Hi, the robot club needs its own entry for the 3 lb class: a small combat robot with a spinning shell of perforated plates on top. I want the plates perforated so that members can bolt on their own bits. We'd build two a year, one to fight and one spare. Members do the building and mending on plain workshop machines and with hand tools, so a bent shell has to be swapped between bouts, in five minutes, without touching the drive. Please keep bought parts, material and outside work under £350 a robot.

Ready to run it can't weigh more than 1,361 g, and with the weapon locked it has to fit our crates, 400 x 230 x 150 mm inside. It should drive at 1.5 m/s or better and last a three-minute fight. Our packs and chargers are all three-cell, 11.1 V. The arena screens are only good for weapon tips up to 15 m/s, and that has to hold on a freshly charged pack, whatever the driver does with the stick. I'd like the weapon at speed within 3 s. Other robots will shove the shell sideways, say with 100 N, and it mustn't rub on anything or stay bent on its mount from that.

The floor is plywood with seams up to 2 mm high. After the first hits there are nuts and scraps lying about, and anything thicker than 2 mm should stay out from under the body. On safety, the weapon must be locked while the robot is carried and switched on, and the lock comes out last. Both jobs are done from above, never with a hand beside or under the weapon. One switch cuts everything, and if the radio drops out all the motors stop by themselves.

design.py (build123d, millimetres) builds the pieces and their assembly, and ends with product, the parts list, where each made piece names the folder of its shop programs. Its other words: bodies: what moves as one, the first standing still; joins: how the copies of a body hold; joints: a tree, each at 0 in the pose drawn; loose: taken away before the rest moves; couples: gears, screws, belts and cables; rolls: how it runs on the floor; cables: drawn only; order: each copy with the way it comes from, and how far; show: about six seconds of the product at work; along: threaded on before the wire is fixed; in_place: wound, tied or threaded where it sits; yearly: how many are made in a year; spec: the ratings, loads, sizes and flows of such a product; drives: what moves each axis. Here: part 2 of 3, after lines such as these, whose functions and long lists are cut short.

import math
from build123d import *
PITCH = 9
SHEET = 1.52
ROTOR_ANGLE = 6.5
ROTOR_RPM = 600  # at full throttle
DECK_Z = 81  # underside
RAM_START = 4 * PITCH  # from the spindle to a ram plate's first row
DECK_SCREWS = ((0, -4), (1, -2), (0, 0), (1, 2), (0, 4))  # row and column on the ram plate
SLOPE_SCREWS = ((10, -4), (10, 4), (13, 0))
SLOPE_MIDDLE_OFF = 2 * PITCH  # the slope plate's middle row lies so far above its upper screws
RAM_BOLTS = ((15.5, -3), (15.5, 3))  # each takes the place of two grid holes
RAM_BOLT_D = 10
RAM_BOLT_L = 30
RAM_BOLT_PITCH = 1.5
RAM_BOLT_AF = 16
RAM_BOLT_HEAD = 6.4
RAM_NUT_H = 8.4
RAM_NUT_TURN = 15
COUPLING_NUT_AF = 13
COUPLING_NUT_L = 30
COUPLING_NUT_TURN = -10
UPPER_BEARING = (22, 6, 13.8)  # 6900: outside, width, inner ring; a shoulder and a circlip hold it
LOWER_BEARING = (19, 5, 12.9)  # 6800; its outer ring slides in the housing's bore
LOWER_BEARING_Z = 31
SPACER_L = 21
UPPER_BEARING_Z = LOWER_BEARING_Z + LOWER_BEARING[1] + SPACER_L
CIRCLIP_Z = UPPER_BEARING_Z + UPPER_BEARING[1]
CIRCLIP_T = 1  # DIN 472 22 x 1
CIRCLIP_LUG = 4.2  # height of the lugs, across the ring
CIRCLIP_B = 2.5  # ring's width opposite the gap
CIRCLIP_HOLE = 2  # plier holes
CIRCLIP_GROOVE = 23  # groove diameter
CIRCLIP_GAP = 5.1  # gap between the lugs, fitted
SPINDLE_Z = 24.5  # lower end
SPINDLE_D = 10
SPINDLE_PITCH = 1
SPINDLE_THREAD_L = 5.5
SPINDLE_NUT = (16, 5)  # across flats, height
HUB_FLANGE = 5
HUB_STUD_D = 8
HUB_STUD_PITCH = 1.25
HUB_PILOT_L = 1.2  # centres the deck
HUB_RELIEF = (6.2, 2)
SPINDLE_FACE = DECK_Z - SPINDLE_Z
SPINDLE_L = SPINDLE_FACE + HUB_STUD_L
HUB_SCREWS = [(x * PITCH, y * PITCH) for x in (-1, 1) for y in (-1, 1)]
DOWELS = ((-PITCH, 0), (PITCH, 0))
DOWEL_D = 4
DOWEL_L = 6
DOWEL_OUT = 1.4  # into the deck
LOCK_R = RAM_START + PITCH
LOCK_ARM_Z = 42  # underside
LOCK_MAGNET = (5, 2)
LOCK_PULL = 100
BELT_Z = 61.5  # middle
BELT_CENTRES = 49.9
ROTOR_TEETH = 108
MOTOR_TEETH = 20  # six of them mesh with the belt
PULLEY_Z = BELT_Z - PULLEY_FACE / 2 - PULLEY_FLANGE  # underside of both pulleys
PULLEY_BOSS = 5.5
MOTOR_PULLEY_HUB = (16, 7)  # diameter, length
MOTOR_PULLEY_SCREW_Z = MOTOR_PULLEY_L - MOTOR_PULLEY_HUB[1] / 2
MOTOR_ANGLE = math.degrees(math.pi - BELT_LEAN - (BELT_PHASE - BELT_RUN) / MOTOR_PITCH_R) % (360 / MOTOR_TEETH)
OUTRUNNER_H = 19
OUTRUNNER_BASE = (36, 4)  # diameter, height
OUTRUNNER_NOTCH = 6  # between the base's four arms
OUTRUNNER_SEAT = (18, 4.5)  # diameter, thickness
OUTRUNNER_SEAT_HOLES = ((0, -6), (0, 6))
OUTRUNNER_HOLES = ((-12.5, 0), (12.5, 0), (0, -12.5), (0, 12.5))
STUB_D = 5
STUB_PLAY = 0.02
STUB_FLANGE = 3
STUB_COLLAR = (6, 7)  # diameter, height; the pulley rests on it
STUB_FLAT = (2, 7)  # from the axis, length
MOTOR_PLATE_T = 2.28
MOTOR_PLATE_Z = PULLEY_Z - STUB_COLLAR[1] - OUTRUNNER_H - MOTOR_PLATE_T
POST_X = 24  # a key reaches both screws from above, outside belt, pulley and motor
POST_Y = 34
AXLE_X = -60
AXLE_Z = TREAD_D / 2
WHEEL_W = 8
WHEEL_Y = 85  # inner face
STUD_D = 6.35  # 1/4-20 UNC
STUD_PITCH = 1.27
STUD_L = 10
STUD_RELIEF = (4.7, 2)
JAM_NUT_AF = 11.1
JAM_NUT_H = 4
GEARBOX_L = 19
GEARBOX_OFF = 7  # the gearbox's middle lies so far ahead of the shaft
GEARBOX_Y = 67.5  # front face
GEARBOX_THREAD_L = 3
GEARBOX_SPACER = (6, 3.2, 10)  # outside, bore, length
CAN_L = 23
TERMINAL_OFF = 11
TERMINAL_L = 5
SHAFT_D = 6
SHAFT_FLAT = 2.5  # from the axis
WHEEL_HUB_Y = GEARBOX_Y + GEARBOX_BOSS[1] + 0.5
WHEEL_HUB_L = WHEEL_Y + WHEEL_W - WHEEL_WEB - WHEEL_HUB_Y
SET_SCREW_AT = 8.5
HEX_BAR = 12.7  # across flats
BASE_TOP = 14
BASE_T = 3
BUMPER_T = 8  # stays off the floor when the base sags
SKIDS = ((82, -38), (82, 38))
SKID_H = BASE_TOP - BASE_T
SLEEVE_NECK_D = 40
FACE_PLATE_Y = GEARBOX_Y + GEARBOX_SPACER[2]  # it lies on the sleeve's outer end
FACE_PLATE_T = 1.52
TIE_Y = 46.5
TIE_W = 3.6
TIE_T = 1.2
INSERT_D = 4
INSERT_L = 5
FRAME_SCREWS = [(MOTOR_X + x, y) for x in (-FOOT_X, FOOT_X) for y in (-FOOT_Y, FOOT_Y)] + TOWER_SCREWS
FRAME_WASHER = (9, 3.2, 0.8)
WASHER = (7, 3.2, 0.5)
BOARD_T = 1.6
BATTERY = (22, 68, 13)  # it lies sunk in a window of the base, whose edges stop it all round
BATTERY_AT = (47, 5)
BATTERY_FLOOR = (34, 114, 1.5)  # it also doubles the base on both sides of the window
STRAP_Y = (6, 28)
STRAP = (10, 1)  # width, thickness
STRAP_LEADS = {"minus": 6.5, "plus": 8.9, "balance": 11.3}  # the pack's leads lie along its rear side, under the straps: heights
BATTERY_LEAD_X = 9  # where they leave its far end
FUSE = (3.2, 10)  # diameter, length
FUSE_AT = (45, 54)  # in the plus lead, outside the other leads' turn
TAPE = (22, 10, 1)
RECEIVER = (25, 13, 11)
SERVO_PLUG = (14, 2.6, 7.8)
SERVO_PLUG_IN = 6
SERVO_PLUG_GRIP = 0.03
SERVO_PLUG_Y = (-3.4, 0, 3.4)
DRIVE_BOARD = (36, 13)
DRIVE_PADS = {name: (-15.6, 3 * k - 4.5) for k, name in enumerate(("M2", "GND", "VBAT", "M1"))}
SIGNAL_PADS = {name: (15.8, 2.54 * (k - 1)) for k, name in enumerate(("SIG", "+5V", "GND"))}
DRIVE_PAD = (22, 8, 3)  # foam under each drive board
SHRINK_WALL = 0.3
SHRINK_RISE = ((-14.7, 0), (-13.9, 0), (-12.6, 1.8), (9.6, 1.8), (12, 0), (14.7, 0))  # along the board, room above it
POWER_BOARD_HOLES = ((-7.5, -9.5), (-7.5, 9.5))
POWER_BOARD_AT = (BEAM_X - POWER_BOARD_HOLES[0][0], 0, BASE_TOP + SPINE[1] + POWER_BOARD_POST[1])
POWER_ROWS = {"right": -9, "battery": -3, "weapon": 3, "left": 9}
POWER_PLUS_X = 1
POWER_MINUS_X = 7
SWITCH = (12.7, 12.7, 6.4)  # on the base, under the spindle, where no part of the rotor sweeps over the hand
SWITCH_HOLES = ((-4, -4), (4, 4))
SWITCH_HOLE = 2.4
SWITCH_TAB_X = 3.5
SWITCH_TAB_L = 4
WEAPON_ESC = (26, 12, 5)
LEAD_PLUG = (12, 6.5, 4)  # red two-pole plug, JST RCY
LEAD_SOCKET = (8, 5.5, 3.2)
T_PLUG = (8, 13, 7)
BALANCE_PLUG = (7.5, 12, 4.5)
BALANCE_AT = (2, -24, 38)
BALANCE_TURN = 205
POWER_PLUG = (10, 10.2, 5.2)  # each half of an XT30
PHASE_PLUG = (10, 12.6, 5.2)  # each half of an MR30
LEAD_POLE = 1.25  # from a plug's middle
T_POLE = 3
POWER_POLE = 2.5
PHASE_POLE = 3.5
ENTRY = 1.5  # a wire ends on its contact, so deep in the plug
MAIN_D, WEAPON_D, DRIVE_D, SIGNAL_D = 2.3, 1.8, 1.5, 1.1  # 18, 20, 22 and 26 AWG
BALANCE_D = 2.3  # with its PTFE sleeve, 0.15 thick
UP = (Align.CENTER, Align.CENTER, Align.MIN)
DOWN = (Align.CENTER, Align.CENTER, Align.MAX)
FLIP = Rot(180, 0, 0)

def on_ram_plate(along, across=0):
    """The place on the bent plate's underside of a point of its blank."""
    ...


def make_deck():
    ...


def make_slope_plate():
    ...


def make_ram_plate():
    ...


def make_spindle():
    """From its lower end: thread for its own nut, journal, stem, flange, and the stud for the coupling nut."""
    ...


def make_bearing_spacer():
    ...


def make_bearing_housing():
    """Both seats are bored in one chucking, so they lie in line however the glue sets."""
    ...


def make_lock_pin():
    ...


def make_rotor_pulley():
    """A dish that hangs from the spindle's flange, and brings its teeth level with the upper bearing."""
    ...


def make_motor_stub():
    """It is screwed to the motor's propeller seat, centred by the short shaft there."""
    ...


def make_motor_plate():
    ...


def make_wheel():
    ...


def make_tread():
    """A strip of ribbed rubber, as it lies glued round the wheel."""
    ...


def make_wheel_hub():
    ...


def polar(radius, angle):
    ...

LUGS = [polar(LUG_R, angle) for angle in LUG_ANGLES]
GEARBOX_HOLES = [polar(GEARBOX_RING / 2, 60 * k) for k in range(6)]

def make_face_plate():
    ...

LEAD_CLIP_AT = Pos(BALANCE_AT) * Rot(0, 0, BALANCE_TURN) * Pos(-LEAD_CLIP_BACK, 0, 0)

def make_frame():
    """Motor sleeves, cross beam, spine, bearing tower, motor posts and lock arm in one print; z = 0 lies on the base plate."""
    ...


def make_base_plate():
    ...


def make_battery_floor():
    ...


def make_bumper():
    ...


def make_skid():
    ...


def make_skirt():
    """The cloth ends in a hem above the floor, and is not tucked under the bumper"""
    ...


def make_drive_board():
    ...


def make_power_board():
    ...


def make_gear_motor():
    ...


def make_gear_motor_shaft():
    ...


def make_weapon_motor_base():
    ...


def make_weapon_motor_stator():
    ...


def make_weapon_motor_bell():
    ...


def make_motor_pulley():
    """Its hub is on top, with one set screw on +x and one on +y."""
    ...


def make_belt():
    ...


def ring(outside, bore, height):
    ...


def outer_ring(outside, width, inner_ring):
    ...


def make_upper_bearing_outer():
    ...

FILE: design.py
def make_upper_bearing_inner():
    return ring(UPPER_BEARING[2], SPINDLE_D, UPPER_BEARING[1])


def make_lower_bearing_outer():
    return outer_ring(*LOWER_BEARING)


def make_lower_bearing_inner():
    return ring(LOWER_BEARING[2], SPINDLE_D, LOWER_BEARING[1])


def make_circlip_ring():
    outer = CIRCLIP_GROOVE / 2  # it presses on the groove's floor
    reach, across = outer - CIRCLIP_LUG + CIRCLIP_HOLE, CIRCLIP_GAP / 2 + CIRCLIP_HOLE  # a plier hole from the middle of the ring, and of the gap
    turn = math.asin(across / reach)
    with BuildPart() as ring:
        with BuildSketch() as flat:
            Circle(outer + CIRCLIP_B)
            with Locations((0, -0.2 * CIRCLIP_B)):
                Circle(outer - 0.8 * CIRCLIP_B, mode=Mode.SUBTRACT)  # off centre: the ring thins towards its lugs
            with Locations(Location((0, 0, 0), (0, 0, math.degrees(turn)))):
                with Locations((-CIRCLIP_GAP / 4, -outer)):
                    Rectangle(2 * CIRCLIP_HOLE + CIRCLIP_GAP / 2, 2 * CIRCLIP_LUG)
            mirror(about=Plane.YZ)
            Circle(outer, mode=Mode.INTERSECT)
            Rectangle(CIRCLIP_GAP, 2 * outer, align=(Align.CENTER, Align.MAX), mode=Mode.SUBTRACT)
            fillet(flat.vertices(), 0.2 * CIRCLIP_B)
            with Locations(*[(side * across, -reach * math.cos(turn)) for side in (-1, 1)]):
                Circle(CIRCLIP_HOLE / 2, mode=Mode.SUBTRACT)  # for the pliers
        extrude(amount=CIRCLIP_T)
    return ring.part


def make_gearbox_spacer():
    return ring(*GEARBOX_SPACER)


def make_lock_magnet():
    with BuildPart() as magnet:
        Cylinder(LOCK_MAGNET[0] / 2, LOCK_MAGNET[1], align=UP)
        chamfer(magnet.edges().filter_by(GeomType.CIRCLE), 0.15)
    return magnet.part


# ---------------------------------------------------------------- bought electrics

def block(size, radius):
    with BuildPart() as part:
        Box(*size, align=UP)
        if radius:
            fillet(part.edges(), radius)
    return part.part


def make_battery():
    with BuildPart() as battery:
        Box(*BATTERY, align=UP)
        fillet(battery.edges().filter_by(Axis.Y), 1.5)
        fillet(battery.faces().filter_by(Axis.Y).edges(), 0.6)
    return battery.part


def make_battery_strap():
    """Drawn tight round floor, pack and the pack's three leads."""
    width, thick = STRAP
    side, height = BATTERY[0] / 2, BATTERY_FLOOR[2] + BATTERY[2]
    low, high = BATTERY_FLOOR[2] + STRAP_LEADS["minus"] - MAIN_D / 2, BATTERY_FLOOR[2] + STRAP_LEADS["balance"] + BALANCE_D / 2
    inside = [(side, 0), (side, height), (-side, height), (-side - MAIN_D, high), (-side - MAIN_D, low), (-side, low - MAIN_D), (-side, 0)]
    with BuildPart() as strap:
        with BuildSketch(Plane.XZ):
            Polygon(*inside, align=None)
            offset(amount=thick)
            Polygon(*inside, align=None, mode=Mode.SUBTRACT)
        extrude(amount=width / 2, both=True)
    return strap.part


def make_tape():
    return block(TAPE, 0)


def make_fuse():
    with BuildPart() as fuse:
        Cylinder(FUSE[0] / 2, FUSE[1], rotation=(0, 90, 0))
    return fuse.part


def make_drive_pad():
    return block(DRIVE_PAD, 0)


def make_shrink_sleeve():
    """It stands over the parts, and is shrunk tight on the board at both ends."""
    with BuildPart() as sleeve:
        for grow, mode in ((SHRINK_WALL, Mode.ADD), (0, Mode.SUBTRACT)):
            for x, rise in SHRINK_RISE:
                with BuildSketch(Plane.YZ.offset(x)):
                    with Locations((0, (BOARD_T + rise) / 2)):
                        RectangleRounded(DRIVE_BOARD[1] + 2 * grow, BOARD_T + rise + 2 * grow, 0.05 + grow)
            loft(ruled=True, mode=mode)
    return sleeve.part


def make_receiver():
    with BuildPart() as receiver:
        Box(*RECEIVER, align=UP)
        fillet(receiver.edges(), 1)
        with Locations(*[(-RECEIVER[0] / 2, y, RECEIVER[2] / 2) for y in SERVO_PLUG_Y]):
            Box(2 * SERVO_PLUG_IN, SERVO_PLUG[1] - SERVO_PLUG_GRIP, SERVO_PLUG[2], mode=Mode.SUBTRACT)  # sockets for three pins at 2.54
    return receiver.part


def make_servo_plug():
    with BuildPart() as plug:
        Box(*SERVO_PLUG, align=(Align.MAX, Align.CENTER, Align.CENTER))
    return plug.part


def make_weapon_controller():
    return block(WEAPON_ESC, 1)


def make_main_switch():
    """The key goes in from above, and the tabs point to -y."""
    with BuildPart() as switch:
        Box(*SWITCH, align=UP)
        fillet(switch.edges().filter_by(Axis.Z), 1)
        with Locations(*[(x, -SWITCH[1] / 2, SWITCH[2] / 2) for x in (-SWITCH_TAB_X, SWITCH_TAB_X)]):
            Box(0.8, SWITCH_TAB_L, 3, align=(Align.CENTER, Align.MAX, Align.CENTER))
        with Locations(*SWITCH_HOLES):
            Hole(SWITCH_HOLE / 2)
        with BuildSketch(Plane.XY.offset(SWITCH[2])):
            RegularPolygon(2.4 / 2, 6, major_radius=False)  # socket of the contact screw
        extrude(amount=-3, mode=Mode.SUBTRACT)
    return switch.part


def plug_half(size, side, radius, poles, wire_d):
    """A housing from x = 0 toward that side, with its wire entries at the far end."""
    with BuildPart() as half:
        with Locations((side * size[0] / 2, 0)):
            Box(*size)
        fillet(half.edges().filter_by(Axis.X), radius)
        with BuildSketch(Plane.YZ.offset(side * size[0])):
            with Locations(*[(y, 0) for y in poles]):
                Circle(wire_d / 2 + 0.1)
        extrude(amount=-side * ENTRY, mode=Mode.SUBTRACT)
    return half.part


def mated_plug(plug, socket, radius, poles, wire_d):
    halves = plug_half(plug, -1, radius, poles, wire_d), plug_half(socket, 1, 0.6 * radius, poles, wire_d)
    with BuildPart() as pair:
        add(halves)
    return pair.part


def make_lead_plug():
    return mated_plug(LEAD_PLUG, LEAD_SOCKET, 0.5, (-LEAD_POLE, LEAD_POLE), DRIVE_D)


def make_power_plug():
    return mated_plug(POWER_PLUG, POWER_PLUG, 2, (-POWER_POLE, POWER_POLE), MAIN_D)


def make_phase_plug():
    return mated_plug(PHASE_PLUG, PHASE_PLUG, 2, (-PHASE_POLE, 0, PHASE_POLE), WEAPON_D)


def make_battery_plug():
    return plug_half(T_PLUG, -1, 1.5, (-T_POLE, T_POLE), MAIN_D)


def make_battery_socket():
    return plug_half(T_PLUG, 1, 1.5, (-T_POLE, T_POLE), MAIN_D)


def make_balance_plug():
    housing = plug_half(BALANCE_PLUG, -1, 0.4, (0,), BALANCE_D)
    with BuildPart() as plug:
        add(housing)
        with GridLocations(1, 2.5, 1, 4):
            Box(4, 1, 1, mode=Mode.SUBTRACT)
    return plug.part


def make_cable_tie():
    with BuildPart() as tie:
        with Locations((SLEEVE_NECK_D / 2 + 2.3, 0, 0)):
            Box(4.6, 6.4, TIE_W + 1.2)
        fillet(tie.edges().filter_by(Axis.X), 1)
        with BuildSketch():
            Circle(SLEEVE_NECK_D / 2 + TIE_T)
            Circle(SLEEVE_NECK_D / 2, mode=Mode.SUBTRACT)
        extrude(amount=TIE_W / 2, both=True)
    return tie.part


# ---------------------------------------------------------------- standard fasteners

def screw(d, length, head_d, head_h, key=0, crown=0, point=0):
    """With a hexagon socket for a key, or else a cross recess; crown is the height of a domed top."""
    tip = point or 0.12 * d
    with BuildPart() as part:
        with BuildSketch(Plane.XZ):
            with BuildLine():
                rim, top = (head_d / 2, head_h - (crown or 0.1 * d)), (head_d * (0.2 if crown else 0.44), head_h)
                Polyline(top, (0, head_h), (0, -length), (d / 2 - min(tip, 0.4 * d), -length), (d / 2, tip - length), (d / 2, 0), (head_d / 2, 0), rim)
                RadiusArc(rim, top, -0.42 * head_d) if crown else Line(rim, top)
            make_face()
        revolve(axis=Axis.Z)
        with BuildSketch(Plane.XY.offset(head_h)):
            if key:
                RegularPolygon(key / 2, 6, major_radius=False)
            else:
                Rectangle(d, 0.25 * d)
                Rectangle(0.25 * d, d)
        extrude(amount=-0.55 * head_h, mode=Mode.SUBTRACT)
    return part.part


def hexagon(across_flats, height):
    """A nut's or a bolt head's prism, chamfered on both faces."""
    flat_r, corner_r = across_flats / 2, across_flats * 0.58
    drop = (corner_r - 0.95 * flat_r) * math.tan(math.radians(30))
    with BuildPart() as part:
        with BuildSketch():
            RegularPolygon(flat_r, 6, major_radius=False)
        extrude(amount=height)
        with BuildSketch(Plane.XZ):
            Polygon((0, 0), (0.95 * flat_r, 0), (corner_r, drop), (corner_r, height - drop), (0.95 * flat_r, height), (0, height), align=None)
        revolve(axis=Axis.Z, mode=Mode.INTERSECT)
    return part.part


def nut(d, across_flats, height, collar=0, sink=0):
    """collar is the height of a nylon insert's crown, and sink the depth of the countersink in the upper face."""
    body = hexagon(across_flats, height)
    with BuildPart() as part:
        add(body)
        with Locations((0, 0, height)):
            if collar:
                Cone(0.47 * across_flats, 0.4 * across_flats, collar, align=UP)
            if sink:
                Cone(d / 2, d / 2 + sink, sink, align=DOWN, mode=Mode.SUBTRACT)
        Hole(d / 2, 2 * height + collar)
    return part.part


def make_ram_bolt():
    """The thread that stands out beyond the nut is the rotor's tooth, and is drawn."""
    lead, outer_r = RAM_BOLT_PITCH, RAM_BOLT_D / 2
    with BuildPart() as groove:
        with BuildSketch(Plane.XZ):
            Polygon((outer_r + 0.1, -0.47 * lead), (outer_r + 0.1, 0.47 * lead), (outer_r - 0.85, 0.1 * lead), (outer_r - 0.85, -0.1 * lead), align=None)
        sweep(path=Edge.make_helix(lead, lead, outer_r), is_frenet=True)
    head = hexagon(RAM_BOLT_AF, RAM_BOLT_HEAD)
    with BuildPart() as bolt:
        Cylinder(outer_r, RAM_BOLT_L, align=DOWN)
        chamfer(bolt.edges().group_by(Axis.Z)[0], 0.12 * RAM_BOLT_D)
        add(head)
        for turn in range(13):
            with Locations((0, 0, (turn - 0.6) * lead - RAM_BOLT_L)):
                add(groove.part, mode=Mode.SUBTRACT)
    return bolt.part


def make_ram_nut():
    return nut(RAM_BOLT_D, RAM_BOLT_AF, RAM_NUT_H, sink=0.4)


def make_coupling_nut():
    return nut(HUB_STUD_D, COUPLING_NUT_AF, COUPLING_NUT_L, sink=0.8)


def make_spindle_nut():
    return nut(SPINDLE_D, *SPINDLE_NUT)


def make_jam_nut():
    return nut(STUD_D, JAM_NUT_AF, JAM_NUT_H, sink=0.4)


def make_lock_nut():
    return nut(3, 5.5, 2.4, collar=1.6)


def make_switch_nut():
    return nut(2, 4, 1.6, collar=0.6)


def make_plate_screw():
    return screw(3, 8, 5.6, 2.4, crown=1.3)


def make_pulley_screw():
    return screw(3, 10, 5.5, 3, key=2.5)


def button_screw(length):
    return screw(3, length, 5.7, 1.65, key=2, crown=1.3)


def make_gearbox_screw():
    return button_screw(14)


def make_motor_screw():
    return button_screw(6)


def make_frame_screw():
    return button_screw(8)


def make_board_screw():
    return screw(2.2, 6.5, 4.2, 1.8, crown=0.9, point=1.7)


def make_switch_screw():
    return screw(2, 12, 3.8, 2, key=1.5)


def make_skid_screw():
    with BuildPart() as part:
        Cylinder(3 / 2, 10, align=DOWN)
        Cone(3 / 2, 6.72 / 2, 1.86, align=DOWN)
        with BuildSketch():
            RegularPolygon(2 / 2, 6, major_radius=False)
        extrude(amount=-1.3, mode=Mode.SUBTRACT)
    return part.part


def make_set_screw():
    with BuildPart() as part:
        Cylinder(3 / 2, 4, align=DOWN)
        chamfer(part.edges().group_by(Axis.Z)[0], 0.36)
        with BuildSketch():
            RegularPolygon(1.5 / 2, 6, major_radius=False)
        extrude(amount=-1.6, mode=Mode.SUBTRACT)
    return part.part


def make_washer():
    return ring(*WASHER)


def make_frame_washer():
    return ring(*FRAME_WASHER)


def make_insert():
    with BuildPart() as insert:
        Cylinder(INSERT_D / 2, INSERT_L, align=DOWN)
        Hole(3 / 2, 2 * INSERT_L)
    return insert.part


def make_dowel():
    with BuildPart() as dowel:
        Cylinder(DOWEL_D / 2, DOWEL_L, align=UP)
        chamfer(dowel.edges().filter_by(GeomType.CIRCLE), 0.4)
    return dowel.part


# ---------------------------------------------------------------- places

ROBOT = Rot(0, 0, -90)
FORWARD, LEFT = ROBOT.x_axis.direction, ROBOT.y_axis.direction
ROTOR = ROBOT * Rot(0, 0, ROTOR_ANGLE)
RAMS = [ROTOR * Rot(0, 0, turn) * Pos(RAM_START, 0, DECK_Z + SHEET) for turn in (0, 180)]
BOLT_SEATS = [ram * on_ram_plate(i * PITCH, j * PITCH) for ram in RAMS for i, j in RAM_BOLTS]
# the underside of each pair of plates, where a screw joins them
PLATE_JOINTS = [ram * Pos(i * PITCH, j * PITCH, -SHEET) for ram in RAMS for i, j in DECK_SCREWS]
PLATE_JOINTS += [ram * on_ram_plate(i * PITCH, j * PITCH) for ram in RAMS for i, j in SLOPE_SCREWS]
AXLES = [ROBOT * Pos(AXLE_X, 0, AXLE_Z) * Rot(turn, 0, 0) for turn in (90, -90)]  # right, left; z points outward
FACE_PLATES = [axle * Pos(GEARBOX_OFF, 0, FACE_PLATE_Y) for axle in AXLES]
BAY = ROBOT * Pos(0, 0, BASE_TOP)
UNDER_BAY = BAY * Pos(0, 0, -BASE_T)
LOCK = ROTOR * Pos(LOCK_R, 0, LOCK_ARM_Z)
WEAPON_MOTOR = ROBOT * Pos(0, BELT_CENTRES, MOTOR_PLATE_Z + MOTOR_PLATE_T)
MOTOR_SEAT = WEAPON_MOTOR * Pos(0, 0, OUTRUNNER_H) * Rot(0, 0, MOTOR_ANGLE)
MOTOR_PULLEY = MOTOR_SEAT * Pos(0, 0, STUB_COLLAR[1])
PULLEY_SET_SCREWS = [MOTOR_PULLEY * Rot(0, 0, turn) * Pos(tip + 4, 0, MOTOR_PULLEY_SCREW_Z) * Rot(0, 90, 0)
                     for turn, tip in ((0, STUB_FLAT[0]), (90, (STUB_D - STUB_PLAY) / 2))]
POSTS = [ROBOT * Pos(x, POST_Y, MOTOR_PLATE_Z) for x in (-POST_X, POST_X)]
POWER_BOARD_SEAT = ROBOT * Pos(POWER_BOARD_AT)
RECEIVER_SEAT = BAY * Pos(7, -38) * Rot(0, 0, 5)
RECEIVER_SOCKETS = [RECEIVER_SEAT * Pos(SERVO_PLUG_IN - RECEIVER[0] / 2, y, TAPE[2] + RECEIVER[2] / 2) for y in SERVO_PLUG_Y]
WEAPON_ESC_SEAT = BAY * Pos(-86, -5) * Rot(0, 0, 90)
BATTERY_SEAT = UNDER_BAY * Pos(*BATTERY_AT)
FUSE_SEAT = UNDER_BAY * Pos(*FUSE_AT, STRAP_LEADS["plus"])
DRIVE_SEATS = [BAY * Pos(-6, -50.5) * Rot(0, 0, -8), BAY * Pos(-83, 30) * Rot(0, 0, -90)]  # right, left
DRIVE_BOARDS = [seat * Pos(0, -2, DRIVE_PAD[2] + SHRINK_WALL) for seat in DRIVE_SEATS]
# in the right board's supply, the right motor's leads, the left motor's leads and the left board's supply
LEAD_PLUGS = [ROBOT * Pos(at) * Rot(0, 0, turn)
              for at, turn in (((-17, -60, 43), 45), ((-26, -33, 43), -70), ((-78, 25, 43), 120), ((-84, 26, 35), -80))]
# before the power board, and before the weapon controller
POWER_PLUGS = [ROBOT * Pos(-8, -22, 37) * Rot(0, 0, 120) * Rot(0, -75, 0), ROBOT * Pos(-52, -4, 51)]
PHASE_PLUG_SEAT = ROBOT * Pos(-52, 14, 38) * Rot(0, 0, 20)
BATTERY_PLUG = ROBOT * Pos(2, -37, 34) * Rot(0, 0, 8)
BALANCE = ROBOT * Pos(BALANCE_AT) * Rot(0, 0, BALANCE_TURN)


# ---------------------------------------------------------------- leads

RED, BLACK, WHITE = "#b3261e plastic", "black plastic", "white plastic"


def port(place, at, way, reach):
    """A terminal, and the point to which its lead runs straight out of it."""
    return [(place * Pos(at) * Pos(Vector(way) * k)).position for k in (0, reach)]


def power_pad(row, x, reach):
    return port(POWER_BOARD_SEAT, (x, POWER_ROWS[row], BOARD_T), (0, 0, 1), reach)


def drive_port(side, name, reach):
    return port(DRIVE_BOARDS[side], (*DRIVE_PADS[name], BOARD_T), (0, 0, 1), reach)


def signal_port(side, name, reach):
    return port(DRIVE_BOARDS[side], (*SIGNAL_PADS[name], BOARD_T), (0, 0, 1), reach)


def lead_end(plug, side, pole, reach):
    length = (LEAD_SOCKET if side > 0 else LEAD_PLUG)[0]
    return port(LEAD_PLUGS[plug], (side * (length - ENTRY), LEAD_POLE * pole, 0), (side, 0, 0), reach)


def battery_plug_end(side, pole, reach):
    return port(BATTERY_PLUG, (side * (T_PLUG[0] - ENTRY), T_POLE * pole, 0), (side, 0, 0), reach)


def power_plug_end(plug, side, pole, reach):
    return port(POWER_PLUGS[plug], (side * (POWER_PLUG[0] - ENTRY), POWER_POLE * pole, 0), (side, 0, 0), reach)


def phase_plug_end(side, pole, reach):
    return port(PHASE_PLUG_SEAT, (side * (PHASE_PLUG[0] - ENTRY), PHASE_POLE * pole, 0), (side, 0, 0), reach)


def balance_end(reach):
    return port(BALANCE, (ENTRY - BALANCE_PLUG[0], 0, 0), (-1, 0, 0), reach)


def battery_end(pole, reach):
    return port(BATTERY_SEAT, (BATTERY_LEAD_X, BATTERY[1] / 2, STRAP_LEADS[pole]), (0, 1, 0), reach)


def fuse_end(side, reach):
    return port(FUSE_SEAT, (side * FUSE[1] / 2, 0, 0), (side, 0, 0), reach)


def motor_terminal(side, pole, reach):
    return port(AXLES[side], (GEARBOX_OFF, pole * TERMINAL_OFF, GEARBOX_Y - GEARBOX_L - CAN_L - TERMINAL_L), (0, 0, -1), reach)


def switch_tab(side, reach):
    return port(BAY, (side * SWITCH_TAB_X, -SWITCH[1] / 2 - SWITCH_TAB_L, SWITCH[2] / 2), (0, -1, 0), reach)


def weapon_pad(x, y, reach):
    return port(WEAPON_ESC_SEAT, (x, y, TAPE[2] + WEAPON_ESC[2]), (0, 0, 1), reach)


def phase_end(k, reach):
    return port(WEAPON_MOTOR * Rot(0, 0, -135), (OUTRUNNER_BASE[0] / 2 - OUTRUNNER_NOTCH + 0.3, -1.9 * k, 2), (1, 0, 0), reach)


def servo_pin(socket, pin, reach):
    return port(RECEIVER_SOCKETS[socket], (-SERVO_PLUG[0], 0, 2.54 * pin), (-1, 0, 0), reach)


def lead(d, finish, start, between, end):
    """A wire from port to port, rounded off at every corner of its way."""
    corners = [*start, *[(ROBOT * Pos(at)).position for at in between], *end[::-1]]
    legs = list(zip(corners, corners[1:]))
    spots = [corners[0], *[(a + b) / 2 for a, b in legs[1:-1]], corners[-1]]
    return {"d": d, "finish": finish, "through": [["chassis", spot, (b - a).normalized()] for spot, (a, b) in zip(spots, legs)]}


def pack_lead(d, finish, pole, onward, between, end, start=None):
    """It turns back at the pack's far end, runs under both straps, and turns off so far beyond the last."""
    side, z = BATTERY_AT[0] - (BATTERY[0] + MAIN_D) / 2, BASE_TOP - BASE_T + STRAP_LEADS[pole]
    far, near = BATTERY_AT[1] + BATTERY[1] / 2, STRAP_Y[0] - STRAP[0] / 2
    turn = (BATTERY_AT[0] + BATTERY_LEAD_X - side) / 2
    run = [(side, y, z) for y in (far + turn, far - turn, near + onward, near - onward)]
    return lead(d, finish, start or battery_end(pole, turn), run + between, end)


# Rails: 11.1 V from the 3S pack, 9 A at most, through the 15 A fuse in its plus lead, the T plug, the main switch,
#        which cuts every load, an XT30 plug and the power board; 5 V, 30 mA, from the right drive board's regulator to the receiver.
# Weapon motor, 9 A: three phase leads and an MR30 plug from the 20 A weapon controller, which is set to 3 A;
#        an XT30 plug feeds that from the power board's weapon pads.
# Gear motors: two leads and a 3 A plug from their own drive board, whose bridge chops at 2.8 A and falls back to 1 A after a second's stall.
#        Each board has a 3 A fuse, and a 3 A plug from the right or left pads.
# Every unit gets its leads and plug halves on the bench; nothing is soldered in the robot, and no lead is threaded through a hole.
# The pack is charged outside the robot, on a balancing charger; the weapon controller stops at 3.3 V a cell.
# Receiver: channel 1 to the right drive board, 2 to the left one, 3 to the weapon controller; its failsafe stops all three.
# The transmitter's mix gives steering a quarter of the wheels' speed, so that a turn adds no more than 1.5 m/s to the weapon's tips.
# There are no brakes, encoders or sensors.
CABLES = [
    # battery to T plug, with the fuse close to the pack, and the sleeved balance lead through its clip; the straps keep them from the weapon motor
    lead(MAIN_D, RED, battery_end("plus", 9), [], fuse_end(1, 3)),
    pack_lead(MAIN_D, RED, "plus", 13, [], battery_plug_end(1, 1, 13), fuse_end(-1, 3)),
    pack_lead(MAIN_D, BLACK, "minus", 17, [], battery_plug_end(1, -1, 14)),
    pack_lead(BALANCE_D, RED, "balance", 8, [(LEAD_CLIP_AT * Pos(-8, 0, 0)).position], balance_end(7)),
    # T plug to switch and power board
    lead(MAIN_D, RED, battery_plug_end(-1, 1, 6), [(-17, -31, 25), (-11, -25, 17)], switch_tab(1, 8)),
    lead(MAIN_D, RED, switch_tab(-1, 3), [(-5, -22, 19)], power_plug_end(0, -1, 1, 4)),
    lead(MAIN_D, BLACK, battery_plug_end(-1, -1, 14), [(-25, -40, 25), (-20, -35, 15), (-8, -32, 16)], power_plug_end(0, -1, -1, 6)),
    lead(MAIN_D, RED, power_plug_end(0, 1, 1, 4), [(-17, -15, 53)], power_pad("battery", POWER_PLUS_X, 8)),
    lead(MAIN_D, BLACK, power_plug_end(0, 1, -1, 5), [(-13, -10, 53)], power_pad("battery", POWER_MINUS_X, 6)),
    # weapon controller and motor
    lead(WEAPON_D, RED, power_pad("weapon", POWER_PLUS_X, 7), [], power_plug_end(1, 1, -1, 8)),
    lead(WEAPON_D, BLACK, power_pad("weapon", POWER_MINUS_X, 11), [], power_plug_end(1, 1, 1, 3)),
    lead(WEAPON_D, RED, power_plug_end(1, -1, -1, 9), [], weapon_pad(-10, -3.5, 14)),
    lead(WEAPON_D, BLACK, power_plug_end(1, -1, 1, 13), [], weapon_pad(-10, 3.5, 12)),
    lead(WEAPON_D, BLACK, weapon_pad(10, -3.5, 7), [], phase_plug_end(-1, -1, 13)),
    lead(WEAPON_D, BLACK, weapon_pad(10, 0, 7), [], phase_plug_end(-1, 0, 11)),
    lead(WEAPON_D, BLACK, weapon_pad(10, 3.5, 7), [], phase_plug_end(-1, 1, 10)),
    lead(WEAPON_D, BLACK, phase_plug_end(1, -1, 14), [], phase_end(-1, 12)),
    lead(WEAPON_D, BLACK, phase_plug_end(1, 0, 7), [], phase_end(0, 18)),
    lead(WEAPON_D, BLACK, phase_plug_end(1, 1, 10), [], phase_end(1, 13)),
    # right drive board and motor
    lead(DRIVE_D, RED, power_pad("right", POWER_PLUS_X, 14), [], lead_end(0, 1, 1, 9)),
    lead(DRIVE_D, BLACK, power_pad("right", POWER_MINUS_X, 14), [], lead_end(0, 1, -1, 8)),
    lead(DRIVE_D, RED, lead_end(0, -1, 1, 7), [(-32, -71, 29)], drive_port(0, "VBAT", 7)),
    lead(DRIVE_D, BLACK, lead_end(0, -1, -1, 7), [(-30, -73, 29)], drive_port(0, "GND", 7)),
    lead(DRIVE_D, RED, drive_port(0, "M1", 3), [], lead_end(1, 1, 1, 11)),
    lead(DRIVE_D, BLACK, drive_port(0, "M2", 3), [(-17, -55, 32)], lead_end(1, 1, -1, 9)),
    lead(DRIVE_D, RED, lead_end(1, -1, 1, 16), [], motor_terminal(0, 1, 8)),
    lead(DRIVE_D, BLACK, lead_end(1, -1, -1, 14), [], motor_terminal(0, -1, 9)),
    # left drive board and motor
    lead(DRIVE_D, RED, power_pad("left", POWER_PLUS_X, 15), [], lead_end(3, 1, 1, 10)),
    lead(DRIVE_D, BLACK, power_pad("left", POWER_MINUS_X, 19), [], lead_end(3, 1, -1, 12)),
    lead(DRIVE_D, RED, lead_end(3, -1, 1, 4), [], drive_port(1, "VBAT", 9)),
    lead(DRIVE_D, BLACK, lead_end(3, -1, -1, 4), [], drive_port(1, "GND", 9)),
    lead(DRIVE_D, RED, drive_port(1, "M1", 6), [], lead_end(2, 1, -1, 10)),
    lead(DRIVE_D, BLACK, drive_port(1, "M2", 12), [], lead_end(2, 1, 1, 8)),
    lead(DRIVE_D, RED, lead_end(2, -1, -1, 7), [], motor_terminal(1, -1, 8)),
    lead(DRIVE_D, BLACK, lead_end(2, -1, 1, 18), [], motor_terminal(1, 1, 16)),
    # signal leads
    lead(SIGNAL_D, WHITE, signal_port(0, "SIG", 6), [(-27, -50, 32), (-26, -40, 25)], servo_pin(0, -1, 3)),
    lead(SIGNAL_D, RED, signal_port(0, "+5V", 5), [(-24, -51, 34), (-26, -42, 28)], servo_pin(0, 0, 4)),
    lead(SIGNAL_D, BLACK, signal_port(0, "GND", 9), [(-8, -50, 23), (-13, -51, 38), (-25, -48, 34)], servo_pin(0, 1, 6)),
    lead(SIGNAL_D, WHITE, signal_port(1, "SIG", 12), [(-29, -26, 40)], servo_pin(1, -1, 8)),
    lead(SIGNAL_D, BLACK, signal_port(1, "GND", 14), [(-36, -24, 41)], servo_pin(1, 1, 10)),
    lead(SIGNAL_D, WHITE, weapon_pad(-7, -1, 11), [(-31, -24, 40)], servo_pin(2, -1, 9)),
    lead(SIGNAL_D, BLACK, weapon_pad(-7, 1, 13), [(-33, -17, 44)], servo_pin(2, 1, 9)),
]

if __name__ == "__main__":
    slope_plate, ram_plate, ram_bolt, ram_nut = make_slope_plate(), make_ram_plate(), make_ram_bolt(), make_ram_nut()
    plate_screw, lock_nut, pulley_screw, dowel = make_plate_screw(), make_lock_nut(), make_pulley_screw(), make_dowel()

    wheel, tread, wheel_hub, jam_nut, set_screw = make_wheel(), make_tread(), make_wheel_hub(), make_jam_nut(), make_set_screw()
    gear_motor, gear_motor_shaft, face_plate, cable_tie = make_gear_motor(), make_gear_motor_shaft(), make_face_plate(), make_cable_tie()
    gearbox_screw, motor_screw, frame_screw, insert = make_gearbox_screw(), make_motor_screw(), make_frame_screw(), make_insert()
    washer, frame_washer, gearbox_spacer, switch_nut = make_washer(), make_frame_washer(), make_gearbox_spacer(), make_switch_nut()
    skid, skid_screw, board_screw, switch_screw = make_skid(), make_skid_screw(), make_board_screw(), make_switch_screw()
    drive_board, drive_pad, shrink_sleeve, tape = make_drive_board(), make_drive_pad(), make_shrink_sleeve(), make_tape()
    servo_plug, lead_plug, power_plug, battery_strap = make_servo_plug(), make_lead_plug(), make_power_plug(), make_battery_strap()
    assembly = Compound(children=[
        UNDER_BAY * make_base_plate(),  # Base plate-1
        UNDER_BAY * Pos(BATTERY_AT[0], 0, -BATTERY_FLOOR[2]) * make_battery_floor(),  # Battery floor-1
        UNDER_BAY * Pos(0, 0, -BUMPER_T) * make_bumper(),  # Bumper-1
        ROBOT * make_skirt(),  # Skirt-1
        *[ROBOT * Pos(x, y, 0) * skid for x, y in SKIDS],  # Skid
        *[BAY * Pos(x, y, -0.04) * skid_screw for x, y in SKIDS],  # Skid screw
        BAY * make_frame(),  # Frame-1
        *[BAY * Pos(x, y) * FLIP * insert for x, y in FRAME_SCREWS],  # Insert
        *[post * insert for post in POSTS],  # Insert
        *[face * Pos(x, y, 0) * insert for face in FACE_PLATES for x, y in LUGS],  # Insert
        *[UNDER_BAY * Pos(x, y) * FLIP * frame_washer for x, y in FRAME_SCREWS],  # Frame washer
        *[UNDER_BAY * Pos(x, y, -FRAME_WASHER[2]) * FLIP * frame_screw for x, y in FRAME_SCREWS],  # Frame screw
        *[axle * Pos(0, 0, GEARBOX_Y) * gear_motor for axle in AXLES],  # Gear motor
        *[axle * Pos(0, 0, GEARBOX_Y) * gear_motor_shaft for axle in AXLES],  # Gear motor shaft
        *[face * Pos(x, y) * FLIP * gearbox_spacer for face in FACE_PLATES for x, y in GEARBOX_HOLES[::2]],  # Gearbox spacer
        *[face * face_plate for face in FACE_PLATES],  # Face plate
        *[face * Pos(x, y, FACE_PLATE_T) * gearbox_screw for face in FACE_PLATES for x, y in GEARBOX_HOLES[::2]],  # Gearbox screw
        *[face * Pos(x, y, FACE_PLATE_T) * motor_screw for face in FACE_PLATES for x, y in LUGS],  # Motor screw
        *[axle * Pos(GEARBOX_OFF, 0, TIE_Y) * cable_tie for axle in AXLES],  # Cable tie
        *[axle * Pos(0, 0, WHEEL_HUB_Y) * Rot(0, 0, -90) * wheel_hub for axle in AXLES],  # Wheel hub
        *[axle * Pos(SHAFT_FLAT + 4, 0, WHEEL_HUB_Y + SET_SCREW_AT) * Rot(0, 90, 0) * set_screw for axle in AXLES],  # Set screw
        *[axle * Pos(0, 0, WHEEL_Y) * wheel for axle in AXLES],  # Wheel
        *[axle * Pos(0, 0, WHEEL_Y) * tread for axle in AXLES],  # Tread
        *[axle * Pos(0, 0, WHEEL_Y + WHEEL_W + k * JAM_NUT_H) * Rot(0, 0, 25 + 10 * k) * jam_nut for axle in AXLES for k in (0, 1)],  # Jam nut
        ROBOT * Pos(0, 0, LOWER_BEARING_Z) * make_bearing_housing(),  # Bearing housing-1
        ROBOT * Pos(0, 0, UPPER_BEARING_Z) * make_upper_bearing_outer(),  # Upper bearing outer-1
        ROBOT * Pos(0, 0, UPPER_BEARING_Z) * make_upper_bearing_inner(),  # Upper bearing inner-1
        ROBOT * Pos(0, 0, CIRCLIP_Z) * make_circlip_ring(),  # Circlip-1
        ROBOT * Pos(0, 0, LOWER_BEARING_Z) * make_lower_bearing_outer(),  # Lower bearing outer-1
        ROBOT * Pos(0, 0, LOWER_BEARING_Z) * make_lower_bearing_inner(),  # Lower bearing inner-1
        ROBOT * Pos(0, 0, UPPER_BEARING_Z - SPACER_L) * make_bearing_spacer(),  # Bearing spacer-1
        ROTOR * Pos(0, 0, SPINDLE_Z) * make_spindle(),  # Spindle-1
        ROTOR * Pos(0, 0, LOWER_BEARING_Z) * FLIP * make_spindle_nut(),  # Spindle nut-1
        *[ROTOR * Pos(x, y, DECK_Z + DOWEL_OUT - DOWEL_L) * dowel for x, y in DOWELS],  # Dowel
        ROTOR * Pos(0, 0, PULLEY_Z) * make_rotor_pulley(),  # Rotor pulley-1
        *[ROTOR * Pos(x, y, DECK_Z - HUB_FLANGE - PULLEY_BOSS) * FLIP * pulley_screw for x, y in HUB_SCREWS],  # Pulley screw
        ROTOR * Pos(0, 0, DECK_Z) * make_deck(),  # Deck-1
        *[ram * ram_plate for ram in RAMS],  # Ram plate
        *[ram * on_ram_plate(SLOPE_SCREWS[0][0] * PITCH) * Pos(-SLOPE_MIDDLE_OFF, 0, SHEET) * slope_plate for ram in RAMS],  # Slope plate
        *[joint * Pos(0, 0, 2 * SHEET) * plate_screw for joint in PLATE_JOINTS],  # Plate screw
        *[joint * FLIP * Rot(0, 0, 30) * lock_nut for joint in PLATE_JOINTS],  # Lock nut
        *[seat * FLIP * ram_bolt for seat in BOLT_SEATS],  # Ram bolt
        *[seat * Pos(0, 0, SHEET) * Rot(0, 0, RAM_NUT_TURN) * ram_nut for seat in BOLT_SEATS],  # Ram nut
        ROTOR * Pos(0, 0, DECK_Z + SHEET) * Rot(0, 0, COUPLING_NUT_TURN) * make_coupling_nut(),  # Coupling nut-1
        LOCK * make_lock_magnet(),  # Lock magnet-1
        LOCK * Pos(0, 0, LOCK_MAGNET[1]) * make_lock_pin(),  # Lock pin-1
        ROBOT * Pos(0, BELT_CENTRES, MOTOR_PLATE_Z) * make_motor_plate(),  # Motor plate-1
        *[post * Pos(0, 0, MOTOR_PLATE_T) * washer for post in POSTS],  # Washer
        *[post * Pos(0, 0, MOTOR_PLATE_T + WASHER[2]) * frame_screw for post in POSTS],  # Frame screw
        WEAPON_MOTOR * make_weapon_motor_base(),  # Weapon motor base-1
        WEAPON_MOTOR * make_weapon_motor_stator(),  # Weapon motor stator-1
        WEAPON_MOTOR * Rot(0, 0, MOTOR_ANGLE) * make_weapon_motor_bell(),  # Weapon motor bell-1
        *[WEAPON_MOTOR * Pos(x, y, -MOTOR_PLATE_T) * FLIP * motor_screw for x, y in OUTRUNNER_HOLES],  # Motor screw
        MOTOR_SEAT * make_motor_stub(),  # Motor stub-1
        *[MOTOR_SEAT * Pos(x, y, STUB_FLANGE) * motor_screw for x, y in OUTRUNNER_SEAT_HOLES],  # Motor screw
        MOTOR_PULLEY * make_motor_pulley(),  # Motor pulley-1
        *[place * set_screw for place in PULLEY_SET_SCREWS],  # Set screw
        ROBOT * Pos(0, 0, BELT_Z) * Rot(0, 0, 90) * make_belt(),  # Belt-1
        *[seat * tape for seat in (RECEIVER_SEAT, WEAPON_ESC_SEAT)],  # Tape
        RECEIVER_SEAT * Pos(0, 0, TAPE[2]) * make_receiver(),  # Receiver-1
        *[socket * servo_plug for socket in RECEIVER_SOCKETS],  # Servo plug
        WEAPON_ESC_SEAT * Pos(0, 0, TAPE[2]) * make_weapon_controller(),  # Weapon controller-1
        BATTERY_SEAT * make_battery(),  # Battery-1
        FUSE_SEAT * make_fuse(),  # Fuse-1
        *[UNDER_BAY * Pos(BATTERY_AT[0], y, -BATTERY_FLOOR[2]) * battery_strap for y in STRAP_Y],  # Battery strap
        *[seat * drive_pad for seat in DRIVE_SEATS],  # Drive pad
        *[place * drive_board for place in DRIVE_BOARDS],  # Drive board
        *[place * shrink_sleeve for place in DRIVE_BOARDS],  # Shrink sleeve
        POWER_BOARD_SEAT * make_power_board(),  # Power board-1
        *[POWER_BOARD_SEAT * Pos(x, y, BOARD_T) * board_screw for x, y in POWER_BOARD_HOLES],  # Board screw
        BAY * make_main_switch(),  # Main switch-1
        *[BAY * Pos(x, y, SWITCH[2]) * switch_screw for x, y in SWITCH_HOLES],  # Switch screw
        *[UNDER_BAY * Pos(x, y) * FLIP * switch_nut for x, y in SWITCH_HOLES],  # Switch nut
        *[place * lead_plug for place in LEAD_PLUGS],  # Lead plug
        *[place * power_plug for place in POWER_PLUGS],  # Power plug
        PHASE_PLUG_SEAT * make_phase_plug(),  # Phase plug-1
        BATTERY_PLUG * make_battery_plug(),  # Battery plug-1
        BATTERY_PLUG * make_battery_socket(),  # Battery socket-1
        BALANCE * make_balance_plug(),  # Balance plug-1
    ])


# ---------------------------------------------------------------- product

def copies(name, first, last=None):
    return [f"{name}-{k}" for k in range(first, (last or first) + 1)]


def made(folder, material, finish, **more):
    return {"folder": folder, "material": material, "finish": finish, **more}


def bought(name, material, finish, grams, **more):
    return {"bought": name, "material": material, "finish": finish, "grams": grams, **more}


def thread(male, d, pitch, start, end):
    return {"male": male, "d": d, "pitch": pitch, "from": start, "to": end}


def wheel_body(k):
    return [f"{name}-{k}" for name in ("Gear motor shaft", "Wheel hub", "Set screw", "Wheel", "Tread")] + copies("Jam nut", 2 * k - 1, 2 * k)


GEAR_MOTOR = "gear motor 37 mm, 520 size, 12 V, 19:1, 550 rpm, stall 0.3 N m at 3 A"
WEAPON_MOTOR_NAME = "brushless outrunner motor 4004, 300 KV, 9 A, shaft 4"
BATTERY_PLUG_NAME = "two-pole T plug, 40 A"

product = {
    "name": "Reactore Jr, 3 lb overhead spinner combat robot",
    "yearly": 2,  # a robot and its spare
    "pieces": {
        "Deck": made("deck", "aluminium 5052-H32", "#d9c93e paint"),
        "Ram plate": made("ram_plate", "aluminium 5052-H32", "black paint"),
        "Slope plate": made("slope_plate", "aluminium 5052-H32", "black paint"),
        "Rotor pulley": made("rotor_pulley", "PA12", "black plastic"),
        "Spindle": made("spindle", "aluminium 7075-T6", "aluminium",
                        threads=[thread(True, SPINDLE_D, SPINDLE_PITCH, (0, 0, 0), (0, 0, SPINDLE_THREAD_L)),
                                 thread(True, HUB_STUD_D, HUB_STUD_PITCH, (0, 0, SPINDLE_FACE + HUB_PILOT_L + HUB_RELIEF[1]), (0, 0, SPINDLE_L)),
                                 *[thread(False, 3, 0.5, (x, y, SPINDLE_FACE - HUB_FLANGE), (x, y, SPINDLE_FACE)) for x, y in HUB_SCREWS]]),
        "Bearing spacer": made("bearing_spacer", "aluminium 6061-T6", "aluminium"),
        "Bearing housing": made("bearing_housing", "aluminium 6061-T6", "aluminium"),
        "Lock pin": made("lock_pin", "spring steel", "#c0281e paint"),
        "Motor stub": made("motor_stub", "aluminium 7075-T6", "aluminium"),
        "Motor plate": made("motor_plate", "aluminium 5052-H32", "aluminium"),
        "Frame": made("frame", "PA12", "black plastic"),
        "Face plate": made("face_plate", "aluminium 6061-T6", "aluminium"),
        "Wheel": made("wheel", "ABS", "#34388f plastic"),
        "Wheel hub": made("wheel_hub", "aluminium 7075-T6", "aluminium",
                          threads=[thread(True, STUD_D, STUD_PITCH, (0, 0, WHEEL_HUB_L + STUD_RELIEF[1]), (0, 0, WHEEL_HUB_L + STUD_L)),
                                   thread(False, 3, 0.5, (0, SHAFT_D / 2, SET_SCREW_AT), (0, HEX_BAR / 2, SET_SCREW_AT))]),
        "Base plate": made("base_plate", "ABS", "#5a5a56 plastic"),
        "Battery floor": made("battery_floor", "ABS", "#5a5a56 plastic"),
        "Bumper": made("bumper", "foam", "black foam"),
        "Skirt": made("skirt", "fabric", "black fabric"),
        "Skid": made("skid", "acetal (POM)", "black plastic", threads=[thread(False, 3, 0.5, (0, 0, 0), (0, 0, SKID_H))]),
        "Drive board": made("drive_board", "FR4", "#16233a plastic"),
        "Power board": made("power_board", "FR4", "black plastic"),
        "Gear motor": bought(GEAR_MOTOR, "steel", "#3c3b38 paint", 145,
                             threads=[thread(False, 3, 0.5, (GEARBOX_OFF + x, y, 0), (GEARBOX_OFF + x, y, -GEARBOX_THREAD_L)) for x, y in GEARBOX_HOLES]),
        "Gear motor shaft": bought(GEAR_MOTOR, "steel", "steel", 5.5),
        "Gearbox spacer": bought("aluminium round spacer M3 x 10, plain, outside 6", "aluminium 6061", "aluminium", 0.55),
        "Tread": bought("fine-ribbed rubber strip 8 x 1.5, cut to 228", "rubber NR", "black rubber", 2.7, flexible=True),
        "Weapon motor base": bought(WEAPON_MOTOR_NAME, "aluminium 7075", "black anodised", 9,
                                    threads=[thread(False, 3, 0.5, (x, y, 0), (x, y, OUTRUNNER_BASE[1])) for x, y in OUTRUNNER_HOLES]),
        "Weapon motor stator": bought(WEAPON_MOTOR_NAME, "copper on silicon steel", "copper", 24),
        "Weapon motor bell": bought(WEAPON_MOTOR_NAME, "aluminium and steel", "grey anodised", 20,
                                    threads=[thread(False, 3, 0.5, (x, y, OUTRUNNER_H), (x, y, OUTRUNNER_H - OUTRUNNER_SEAT[1]))
                                             for x, y in OUTRUNNER_SEAT_HOLES]),
        "Motor pulley": bought("timing pulley GT2, 20 teeth, 6 mm belt, bore 5", "aluminium 6061", "aluminium", 6,
                               threads=[thread(False, 3, 0.5, *[(*polar(d / 2, turn), MOTOR_PULLEY_SCREW_Z) for d in (STUB_D, MOTOR_PULLEY_HUB[0])])
                                        for turn in (0, 90)]),
        "Belt": bought("timing belt GT2, 6 wide, endless, 244 long, 122 teeth", "rubber", "black rubber", 1.9, flexible=True),
        "Upper bearing outer": {"bought": "BEARING 6900"},
        "Upper bearing inner": {"bought": "BEARING 6900"},
        "Lower bearing outer": {"bought": "BEARING 6800"},
        "Lower bearing inner": {"bought": "BEARING 6800"},
        "Circlip": bought("bore circlip DIN 472 22 x 1, groove 23 x 1.1", "spring steel", "blackened spring steel", 1.012, flexible=True),
        "Lock magnet": {"bought": "MAGNET 5x2"},
        "Battery": bought("lithium polymer pack 3S, 11.1 V, 350 mAh, 75 C, with balance lead", "lithium polymer", "#2b2b2b plastic", 33),
        "Fuse": bought("wire-ended fuse 15 A, 32 V, in heat-shrink sleeve", "polyolefin", "black plastic", 0.3),
        "Battery strap": bought("hook-and-loop strap 10 x 130", "fabric", "black fabric", 0.6, flexible=True),
        "Main switch": bought("screw-type main power switch, 40 A", "pa66", "white plastic", 2.2),
        "Receiver": bought("radio receiver 2.4 GHz, 3 channels, 5 V, with failsafe and inner aerial", "ABS", "black plastic", 5),
        "Servo plug": bought("servo plug, 3 pins at 2.54 mm", "pa66", "black plastic", 0.3),
        "Weapon controller": bought("brushless speed controller 20 A, 2 to 4 S, with phase current limit and low-voltage cut-off", "FR4", "black plastic", 5),
        "Lead plug": bought("two-pole wire plug and socket JST RCY, 2.5 mm, mated", "pa66", RED, 0.6),
        "Power plug": bought("two-pole wire plug and socket XT30, 15 A, mated", "pa66", "black plastic", 1.8),
        "Phase plug": bought("three-pole wire plug and socket MR30, 15 A, mated", "pa66", "black plastic", 2.4),
        "Battery plug": bought(BATTERY_PLUG_NAME, "pa66", RED, 1.5),
        "Battery socket": bought(BATTERY_PLUG_NAME, "pa66", RED, 1.5),
        "Balance plug": bought("balance plug JST XH, 4 poles", "pa66", WHITE, 0.3),
        "Shrink sleeve": bought("heat-shrink sleeve 13 mm", "polyolefin", "clear", 0.2, flexible=True),
        "Tape": bought("double-sided foam tape pad 22 x 10 x 1", "foam", "black foam", 0.1),
        "Drive pad": bought("double-sided foam tape pad 22 x 8 x 3", "foam", "black foam", 0.1),
        "Cable tie": bought("cable tie 3.6 x 200, nylon, 180 N", "pa66", "black plastic", 0.7, flexible=True),
        "Ram bolt": {"bought": "ISO4017 M10x30", "finish": "blackened steel"},
        "Ram nut": {"bought": "ISO4032 M10", "finish": "blackened steel"},
        "Coupling nut": bought("hexagon coupling nut M8 x 30, zinc plated", "steel", "zinc steel", 22,
                               threads=[thread(False, HUB_STUD_D, HUB_STUD_PITCH, (0, 0, 0), (0, 0, COUPLING_NUT_L))]),
        "Spindle nut": {"bought": "ISO4035 M10x1"},
        "Jam nut": bought("hexagon jam nut 1/4-20 UNC, zinc plated", "steel", "zinc steel", 2.3,
                          threads=[thread(False, STUD_D, STUD_PITCH, (0, 0, 0), (0, 0, JAM_NUT_H))]),
        "Plate screw": {"bought": "ISO7045 M3x8"},
        "Lock nut": {"bought": "ISO10511 M3"},
        "Pulley screw": {"bought": "ISO4762 M3x10"},
        "Gearbox screw": {"bought": "ISO7380 M3x14"},
        "Motor screw": {"bought": "ISO7380 M3x6"},
        "Frame screw": {"bought": "ISO7380 M3x8"},
        "Skid screw": {"bought": "ISO10642 M3x10"},
        "Board screw": {"bought": "TAPPING 2.2x6.5"},
        "Switch screw": {"bought": "ISO4762 M2x12"},
        "Switch nut": {"bought": "ISO10511 M2"},
        "Set screw": {"bought": "ISO4026 M3x4"},
        "Washer": {"bought": "ISO7089 M3"},
        "Frame washer": bought("large or penny washer ISO7093 M3, 9 x 0.8, zinc steel", "mild steel", "zinc steel", 0.35),
        "Insert": {"bought": "INSERT M3x5"},
        "Dowel": {"bought": "ISO2338 4x6"},
    },
    "bodies": {
        "chassis": ["Base plate-1", "Frame-1"],
        "right wheel": wheel_body(1),
        "left wheel": wheel_body(2),
        "rotor": ["Deck-1", "Spindle-1", "Spindle nut-1", "Bearing spacer-1", "Upper bearing inner-1", "Lower bearing inner-1",
                  "Rotor pulley-1", "Coupling nut-1", *copies("Dowel", 1, 2), *copies("Pulley screw", 1, 4), *copies("Ram plate", 1, 2),
                  *copies("Slope plate", 1, 2), *copies("Plate screw", 1, 16), *copies("Lock nut", 1, 16),
                  *copies("Ram bolt", 1, 4), *copies("Ram nut", 1, 4)],
        "motor bell": ["Weapon motor bell-1", "Motor stub-1", "Motor pulley-1", *copies("Motor screw", 9, 10), *copies("Set screw", 3, 4)],
        "lock pin": ["Lock pin-1"],
    },
    # The frame screws (0.3 N m) carry a dry nylon patch: liquid threadlocker would crack the ABS base, and none goes near it.
    # The coupling nut (5 N m) comes off its hollow stud at every change of the shell, and is set with low-strength threadlocker only.
    "joins": [
        ["Battery floor-1", "Base plate-1", "glue"],  # with ABS cement
        ["Bumper-1", "Base plate-1", "glue"],
        ["Skirt-1", "Base plate-1", "glue"],
        *[[insert, "Frame-1", "press"] for insert in copies("Insert", 1, 13)],  # knurled, and melted in
        ["Bearing housing-1", "Frame-1", "glue"],
        ["Upper bearing outer-1", "Bearing housing-1", "press"],
        ["Circlip-1", "Bearing housing-1", "snap"],
        ["Lock magnet-1", "Frame-1", "glue"],
        *[[f"Dowel-{k}", "Spindle-1", "press"] for k in (1, 2)],
        *[[f"Tread-{k}", f"Wheel-{k}", "glue"] for k in (1, 2)],
        *[[f"Cable tie-{k}", "Frame-1", "tie"] for k in (1, 2)],
        *[[pad, "Base plate-1", "glue"] for pad in copies("Tape", 1, 2) + copies("Drive pad", 1, 2)],
        ["Receiver-1", "Tape-1", "glue"],
        ["Weapon controller-1", "Tape-2", "glue"],
        *[[strap, held, "tie"] for strap in copies("Battery strap", 1, 2) for held in ("Battery-1", "Battery floor-1")],
        *[[f"Shrink sleeve-{k}", f"Drive pad-{k}", "glue"] for k in (1, 2)],
        *[[f"Shrink sleeve-{k}", f"Drive board-{k}", "press"] for k in (1, 2)],  # shrunk on with hot air
        *[[plug, "Receiver-1", "press"] for plug in copies("Servo plug", 1, 3)],  # its spring contacts grip the pins, and it pulls off
    ],
    "joints": [
        {"name": "right wheel", "type": "hinge", "on": "chassis", "moves": "right wheel", "at": AXLES[0].position - LEFT * GEARBOX_Y, "axis": LEFT},
        {"name": "left wheel", "type": "hinge", "on": "chassis", "moves": "left wheel", "at": AXLES[1].position + LEFT * GEARBOX_Y, "axis": LEFT},
        {"name": "spinner", "type": "hinge", "on": "chassis", "moves": "rotor", "at": [0, 0, UPPER_BEARING_Z], "axis": [0, 0, 1]},
        {"name": "weapon motor", "type": "hinge", "on": "chassis", "moves": "motor bell", "at": WEAPON_MOTOR.position, "axis": [0, 0, 1]},
        # The pin stays in while the robot is carried and switched on, and is pulled last, from above.
        {"name": "weapon lock", "type": "slide", "on": "chassis", "moves": "lock pin", "at": LOCK.position, "axis": [0, 0, 1],
         "range": [0, LOCK_PULL], "loose": True},
    ],
    "couples": [{"follows": "weapon motor", "drive": "spinner", "between": ["Motor pulley-1", "Rotor pulley-1"], "belt": "Belt-1",
                 "ratio": ROTOR_TEETH / MOTOR_TEETH}],
    # Wheels, at 11.1 V: 510 rpm, or 2 m/s, and 0.28 N m at stall, twice what makes them slip.
    # Its torques are those at 2.5 A and at the controller's 3 A. It is up to speed in about 1.5 s, and then holds 15 J.
    # A hard blow bends the thin plates, which are then changed: the shell lifts off under its one nut, and the spindle stays.
    "drives": [
        {"joint": "right wheel", "by": ["Gear motor-1", "Gear motor shaft-1"], "rated": 0.09, "peak": 0.28, "speed": 3050, "brake": False},
        {"joint": "left wheel", "by": ["Gear motor-2", "Gear motor shaft-2"], "rated": 0.09, "peak": 0.28, "speed": 3050, "brake": False},
        {"joint": "spinner", "by": ["Weapon motor stator-1", "Weapon motor bell-1"], "rated": 0.41, "peak": 0.49, "speed": 6 * ROTOR_RPM, "brake": False},
    ],
    "rolls": {"along": FORWARD, "wheels": [["right wheel", "Tread-1"], ["left wheel", "Tread-2"]]},
    "cables": CABLES,
    "order": [
        {"put": ["Base plate-1"]},
        {"put": ["Battery floor-1"], "from": [0, 0, -1], "travel": 15},
        {"put": copies("Skid", 1, 2), "from": [0, 0, -1], "travel": 15},
        {"put": copies("Skid screw", 1, 2), "from": [0, 0, 1], "travel": 15},
        {"put": ["Bumper-1"], "from": [0, 0, -1], "travel": 15},
        {"put": ["Skirt-1"], "from": [0, 0, 1], "travel": 20},
        {"put": ["Main switch-1"], "from": [0, 0, 1], "travel": 15},
        {"put": copies("Switch screw", 1, 2), "from": [0, 0, 1], "travel": 18},
        {"put": copies("Switch nut", 1, 2), "from": [0, 0, -1], "travel": 15},
        {"group": "drive frame", "steps": [
            {"put": ["Frame-1"]},
            {"put": copies("Insert", 1, 7), "from": [0, 0, -1], "travel": 10},
            {"put": copies("Insert", 8, 9), "from": [0, 0, 1], "travel": 10},
            {"put": copies("Insert", 10, 11), "from": -LEFT, "travel": 10},
            {"put": copies("Insert", 12, 13), "from": LEFT, "travel": 10},
            {"put": ["Lock magnet-1"], "from": [0, 0, -1], "travel": 10},
            {"group": "housing", "steps": [
                {"put": ["Bearing housing-1"]},
                {"put": ["Upper bearing outer-1", "Upper bearing inner-1"], "from": [0, 0, 1], "travel": 12},
                {"put": ["Circlip-1"], "from": [0, 0, 1], "travel": 8},
            ]},
            {"put": ["@housing"], "from": [0, 0, 1], "travel": 45},
            {"put": ["Power board-1"], "from": [0, 0, 1], "travel": 40},
            {"put": copies("Board screw", 1, 2), "from": [0, 0, 1], "travel": 15},
            {"group": "hub", "steps": [
                {"put": ["Spindle-1"]},
                {"put": copies("Dowel", 1, 2), "from": [0, 0, 1], "travel": 10},
                {"put": ["Rotor pulley-1"], "from": [0, 0, -1], "travel": 55},
                {"put": copies("Pulley screw", 1, 4), "from": [0, 0, -1], "travel": 25},
            ]},
            {"put": ["@hub"], "from": [0, 0, 1], "travel": 55},
            {"put": ["Bearing spacer-1"], "from": [0, 0, -1], "travel": 45},
            {"put": ["Lower bearing outer-1", "Lower bearing inner-1"], "from": [0, 0, -1], "travel": 25},
            {"put": ["Spindle nut-1"], "from": [0, 0, -1], "travel": 20},
            *[step for k, out in ((1, -LEFT), (2, LEFT)) for step in (
                {"group": f"gear motor {k}", "steps": [
                    {"put": [f"Gear motor-{k}", f"Gear motor shaft-{k}"]},
                    {"put": copies("Gearbox spacer", 3 * k - 2, 3 * k), "from": out, "travel": 25},
                    {"put": [f"Face plate-{k}"], "from": out, "travel": 15},
                    {"put": copies("Gearbox screw", 3 * k - 2, 3 * k), "from": out, "travel": 20},
                ]},
                {"put": [f"@gear motor {k}"], "from": out, "travel": 60},
                {"put": copies("Motor screw", 2 * k - 1, 2 * k), "from": out, "travel": 20},
                {"put": [f"Cable tie-{k}"], "in_place": "tied"},
                {"put": [f"Wheel hub-{k}"], "from": out, "travel": 20},
                {"put": [f"Set screw-{k}"], "from": FORWARD, "travel": 10})],
        ]},
        {"put": ["@drive frame"], "from": [0, 0, 1], "travel": 20},
        {"put": copies("Frame washer", 1, 7), "from": [0, 0, -1], "travel": 20},
        {"put": copies("Frame screw", 1, 7), "from": [0, 0, -1], "travel": 20},
        {"put": copies("Tape", 1, 2) + copies("Drive pad", 1, 2), "from": [0, 0, 1], "travel": 30},
        {"group": "radio", "steps": [{"put": ["Receiver-1"]}, {"put": copies("Servo plug", 1, 3), "from": -RECEIVER_SEAT.x_axis.direction, "travel": 10}]},
        {"put": ["@radio"], "path": [[0, 0, 15], LEFT * -45]},
        {"put": ["Weapon controller-1"], "from": [0, 0, 1], "travel": 50},
        {"put": ["Battery-1"], "path": [[0, 0, 12], LEFT * -115]},
        {"put": copies("Battery strap", 1, 2), "in_place": "tied"},
        {"put": ["Fuse-1"], "from": [0, 0, 1], "travel": 35},  # soldered into the pack's plus lead on the bench
        *[step for k in (1, 2) for step in (
            {"group": f"drive controller {k}", "steps": [{"put": [f"Drive board-{k}"]}, {"put": [f"Shrink sleeve-{k}"], "in_place": "shrunk"}]},
            {"put": [f"@drive controller {k}"], "from": [0, 0, 1], "travel": 50})],
        {"group": "weapon drive", "steps": [
            {"put": ["Weapon motor base-1", "Weapon motor stator-1", "Weapon motor bell-1"]},
            {"put": ["Motor plate-1"], "from": [0, 0, -1], "travel": 10},
            {"put": copies("Motor screw", 5, 8), "from": [0, 0, -1], "travel": 10},
            {"put": ["Motor stub-1"], "from": [0, 0, 1], "travel": 10},
            {"put": copies("Motor screw", 9, 10), "from": [0, 0, 1], "travel": 28},
            {"put": ["Motor pulley-1"], "from": [0, 0, 1], "travel": 20},
            *[{"put": [f"Set screw-{k}"], "from": place.z_axis.direction, "travel": 10} for k, place in enumerate(PULLEY_SET_SCREWS, 3)],
        ]},
        {"put": ["@weapon drive"], "from": LEFT, "travel": 55},
        # endless: with the plate pushed in, it is hung on the motor pulley and slid down over the rotor pulley
        {"put": ["Belt-1"], "in_place": "wound"},
        {"put": copies("Washer", 1, 2), "from": [0, 0, 1], "travel": 45},
        {"put": copies("Frame screw", 8, 9), "from": [0, 0, 1], "travel": 50},
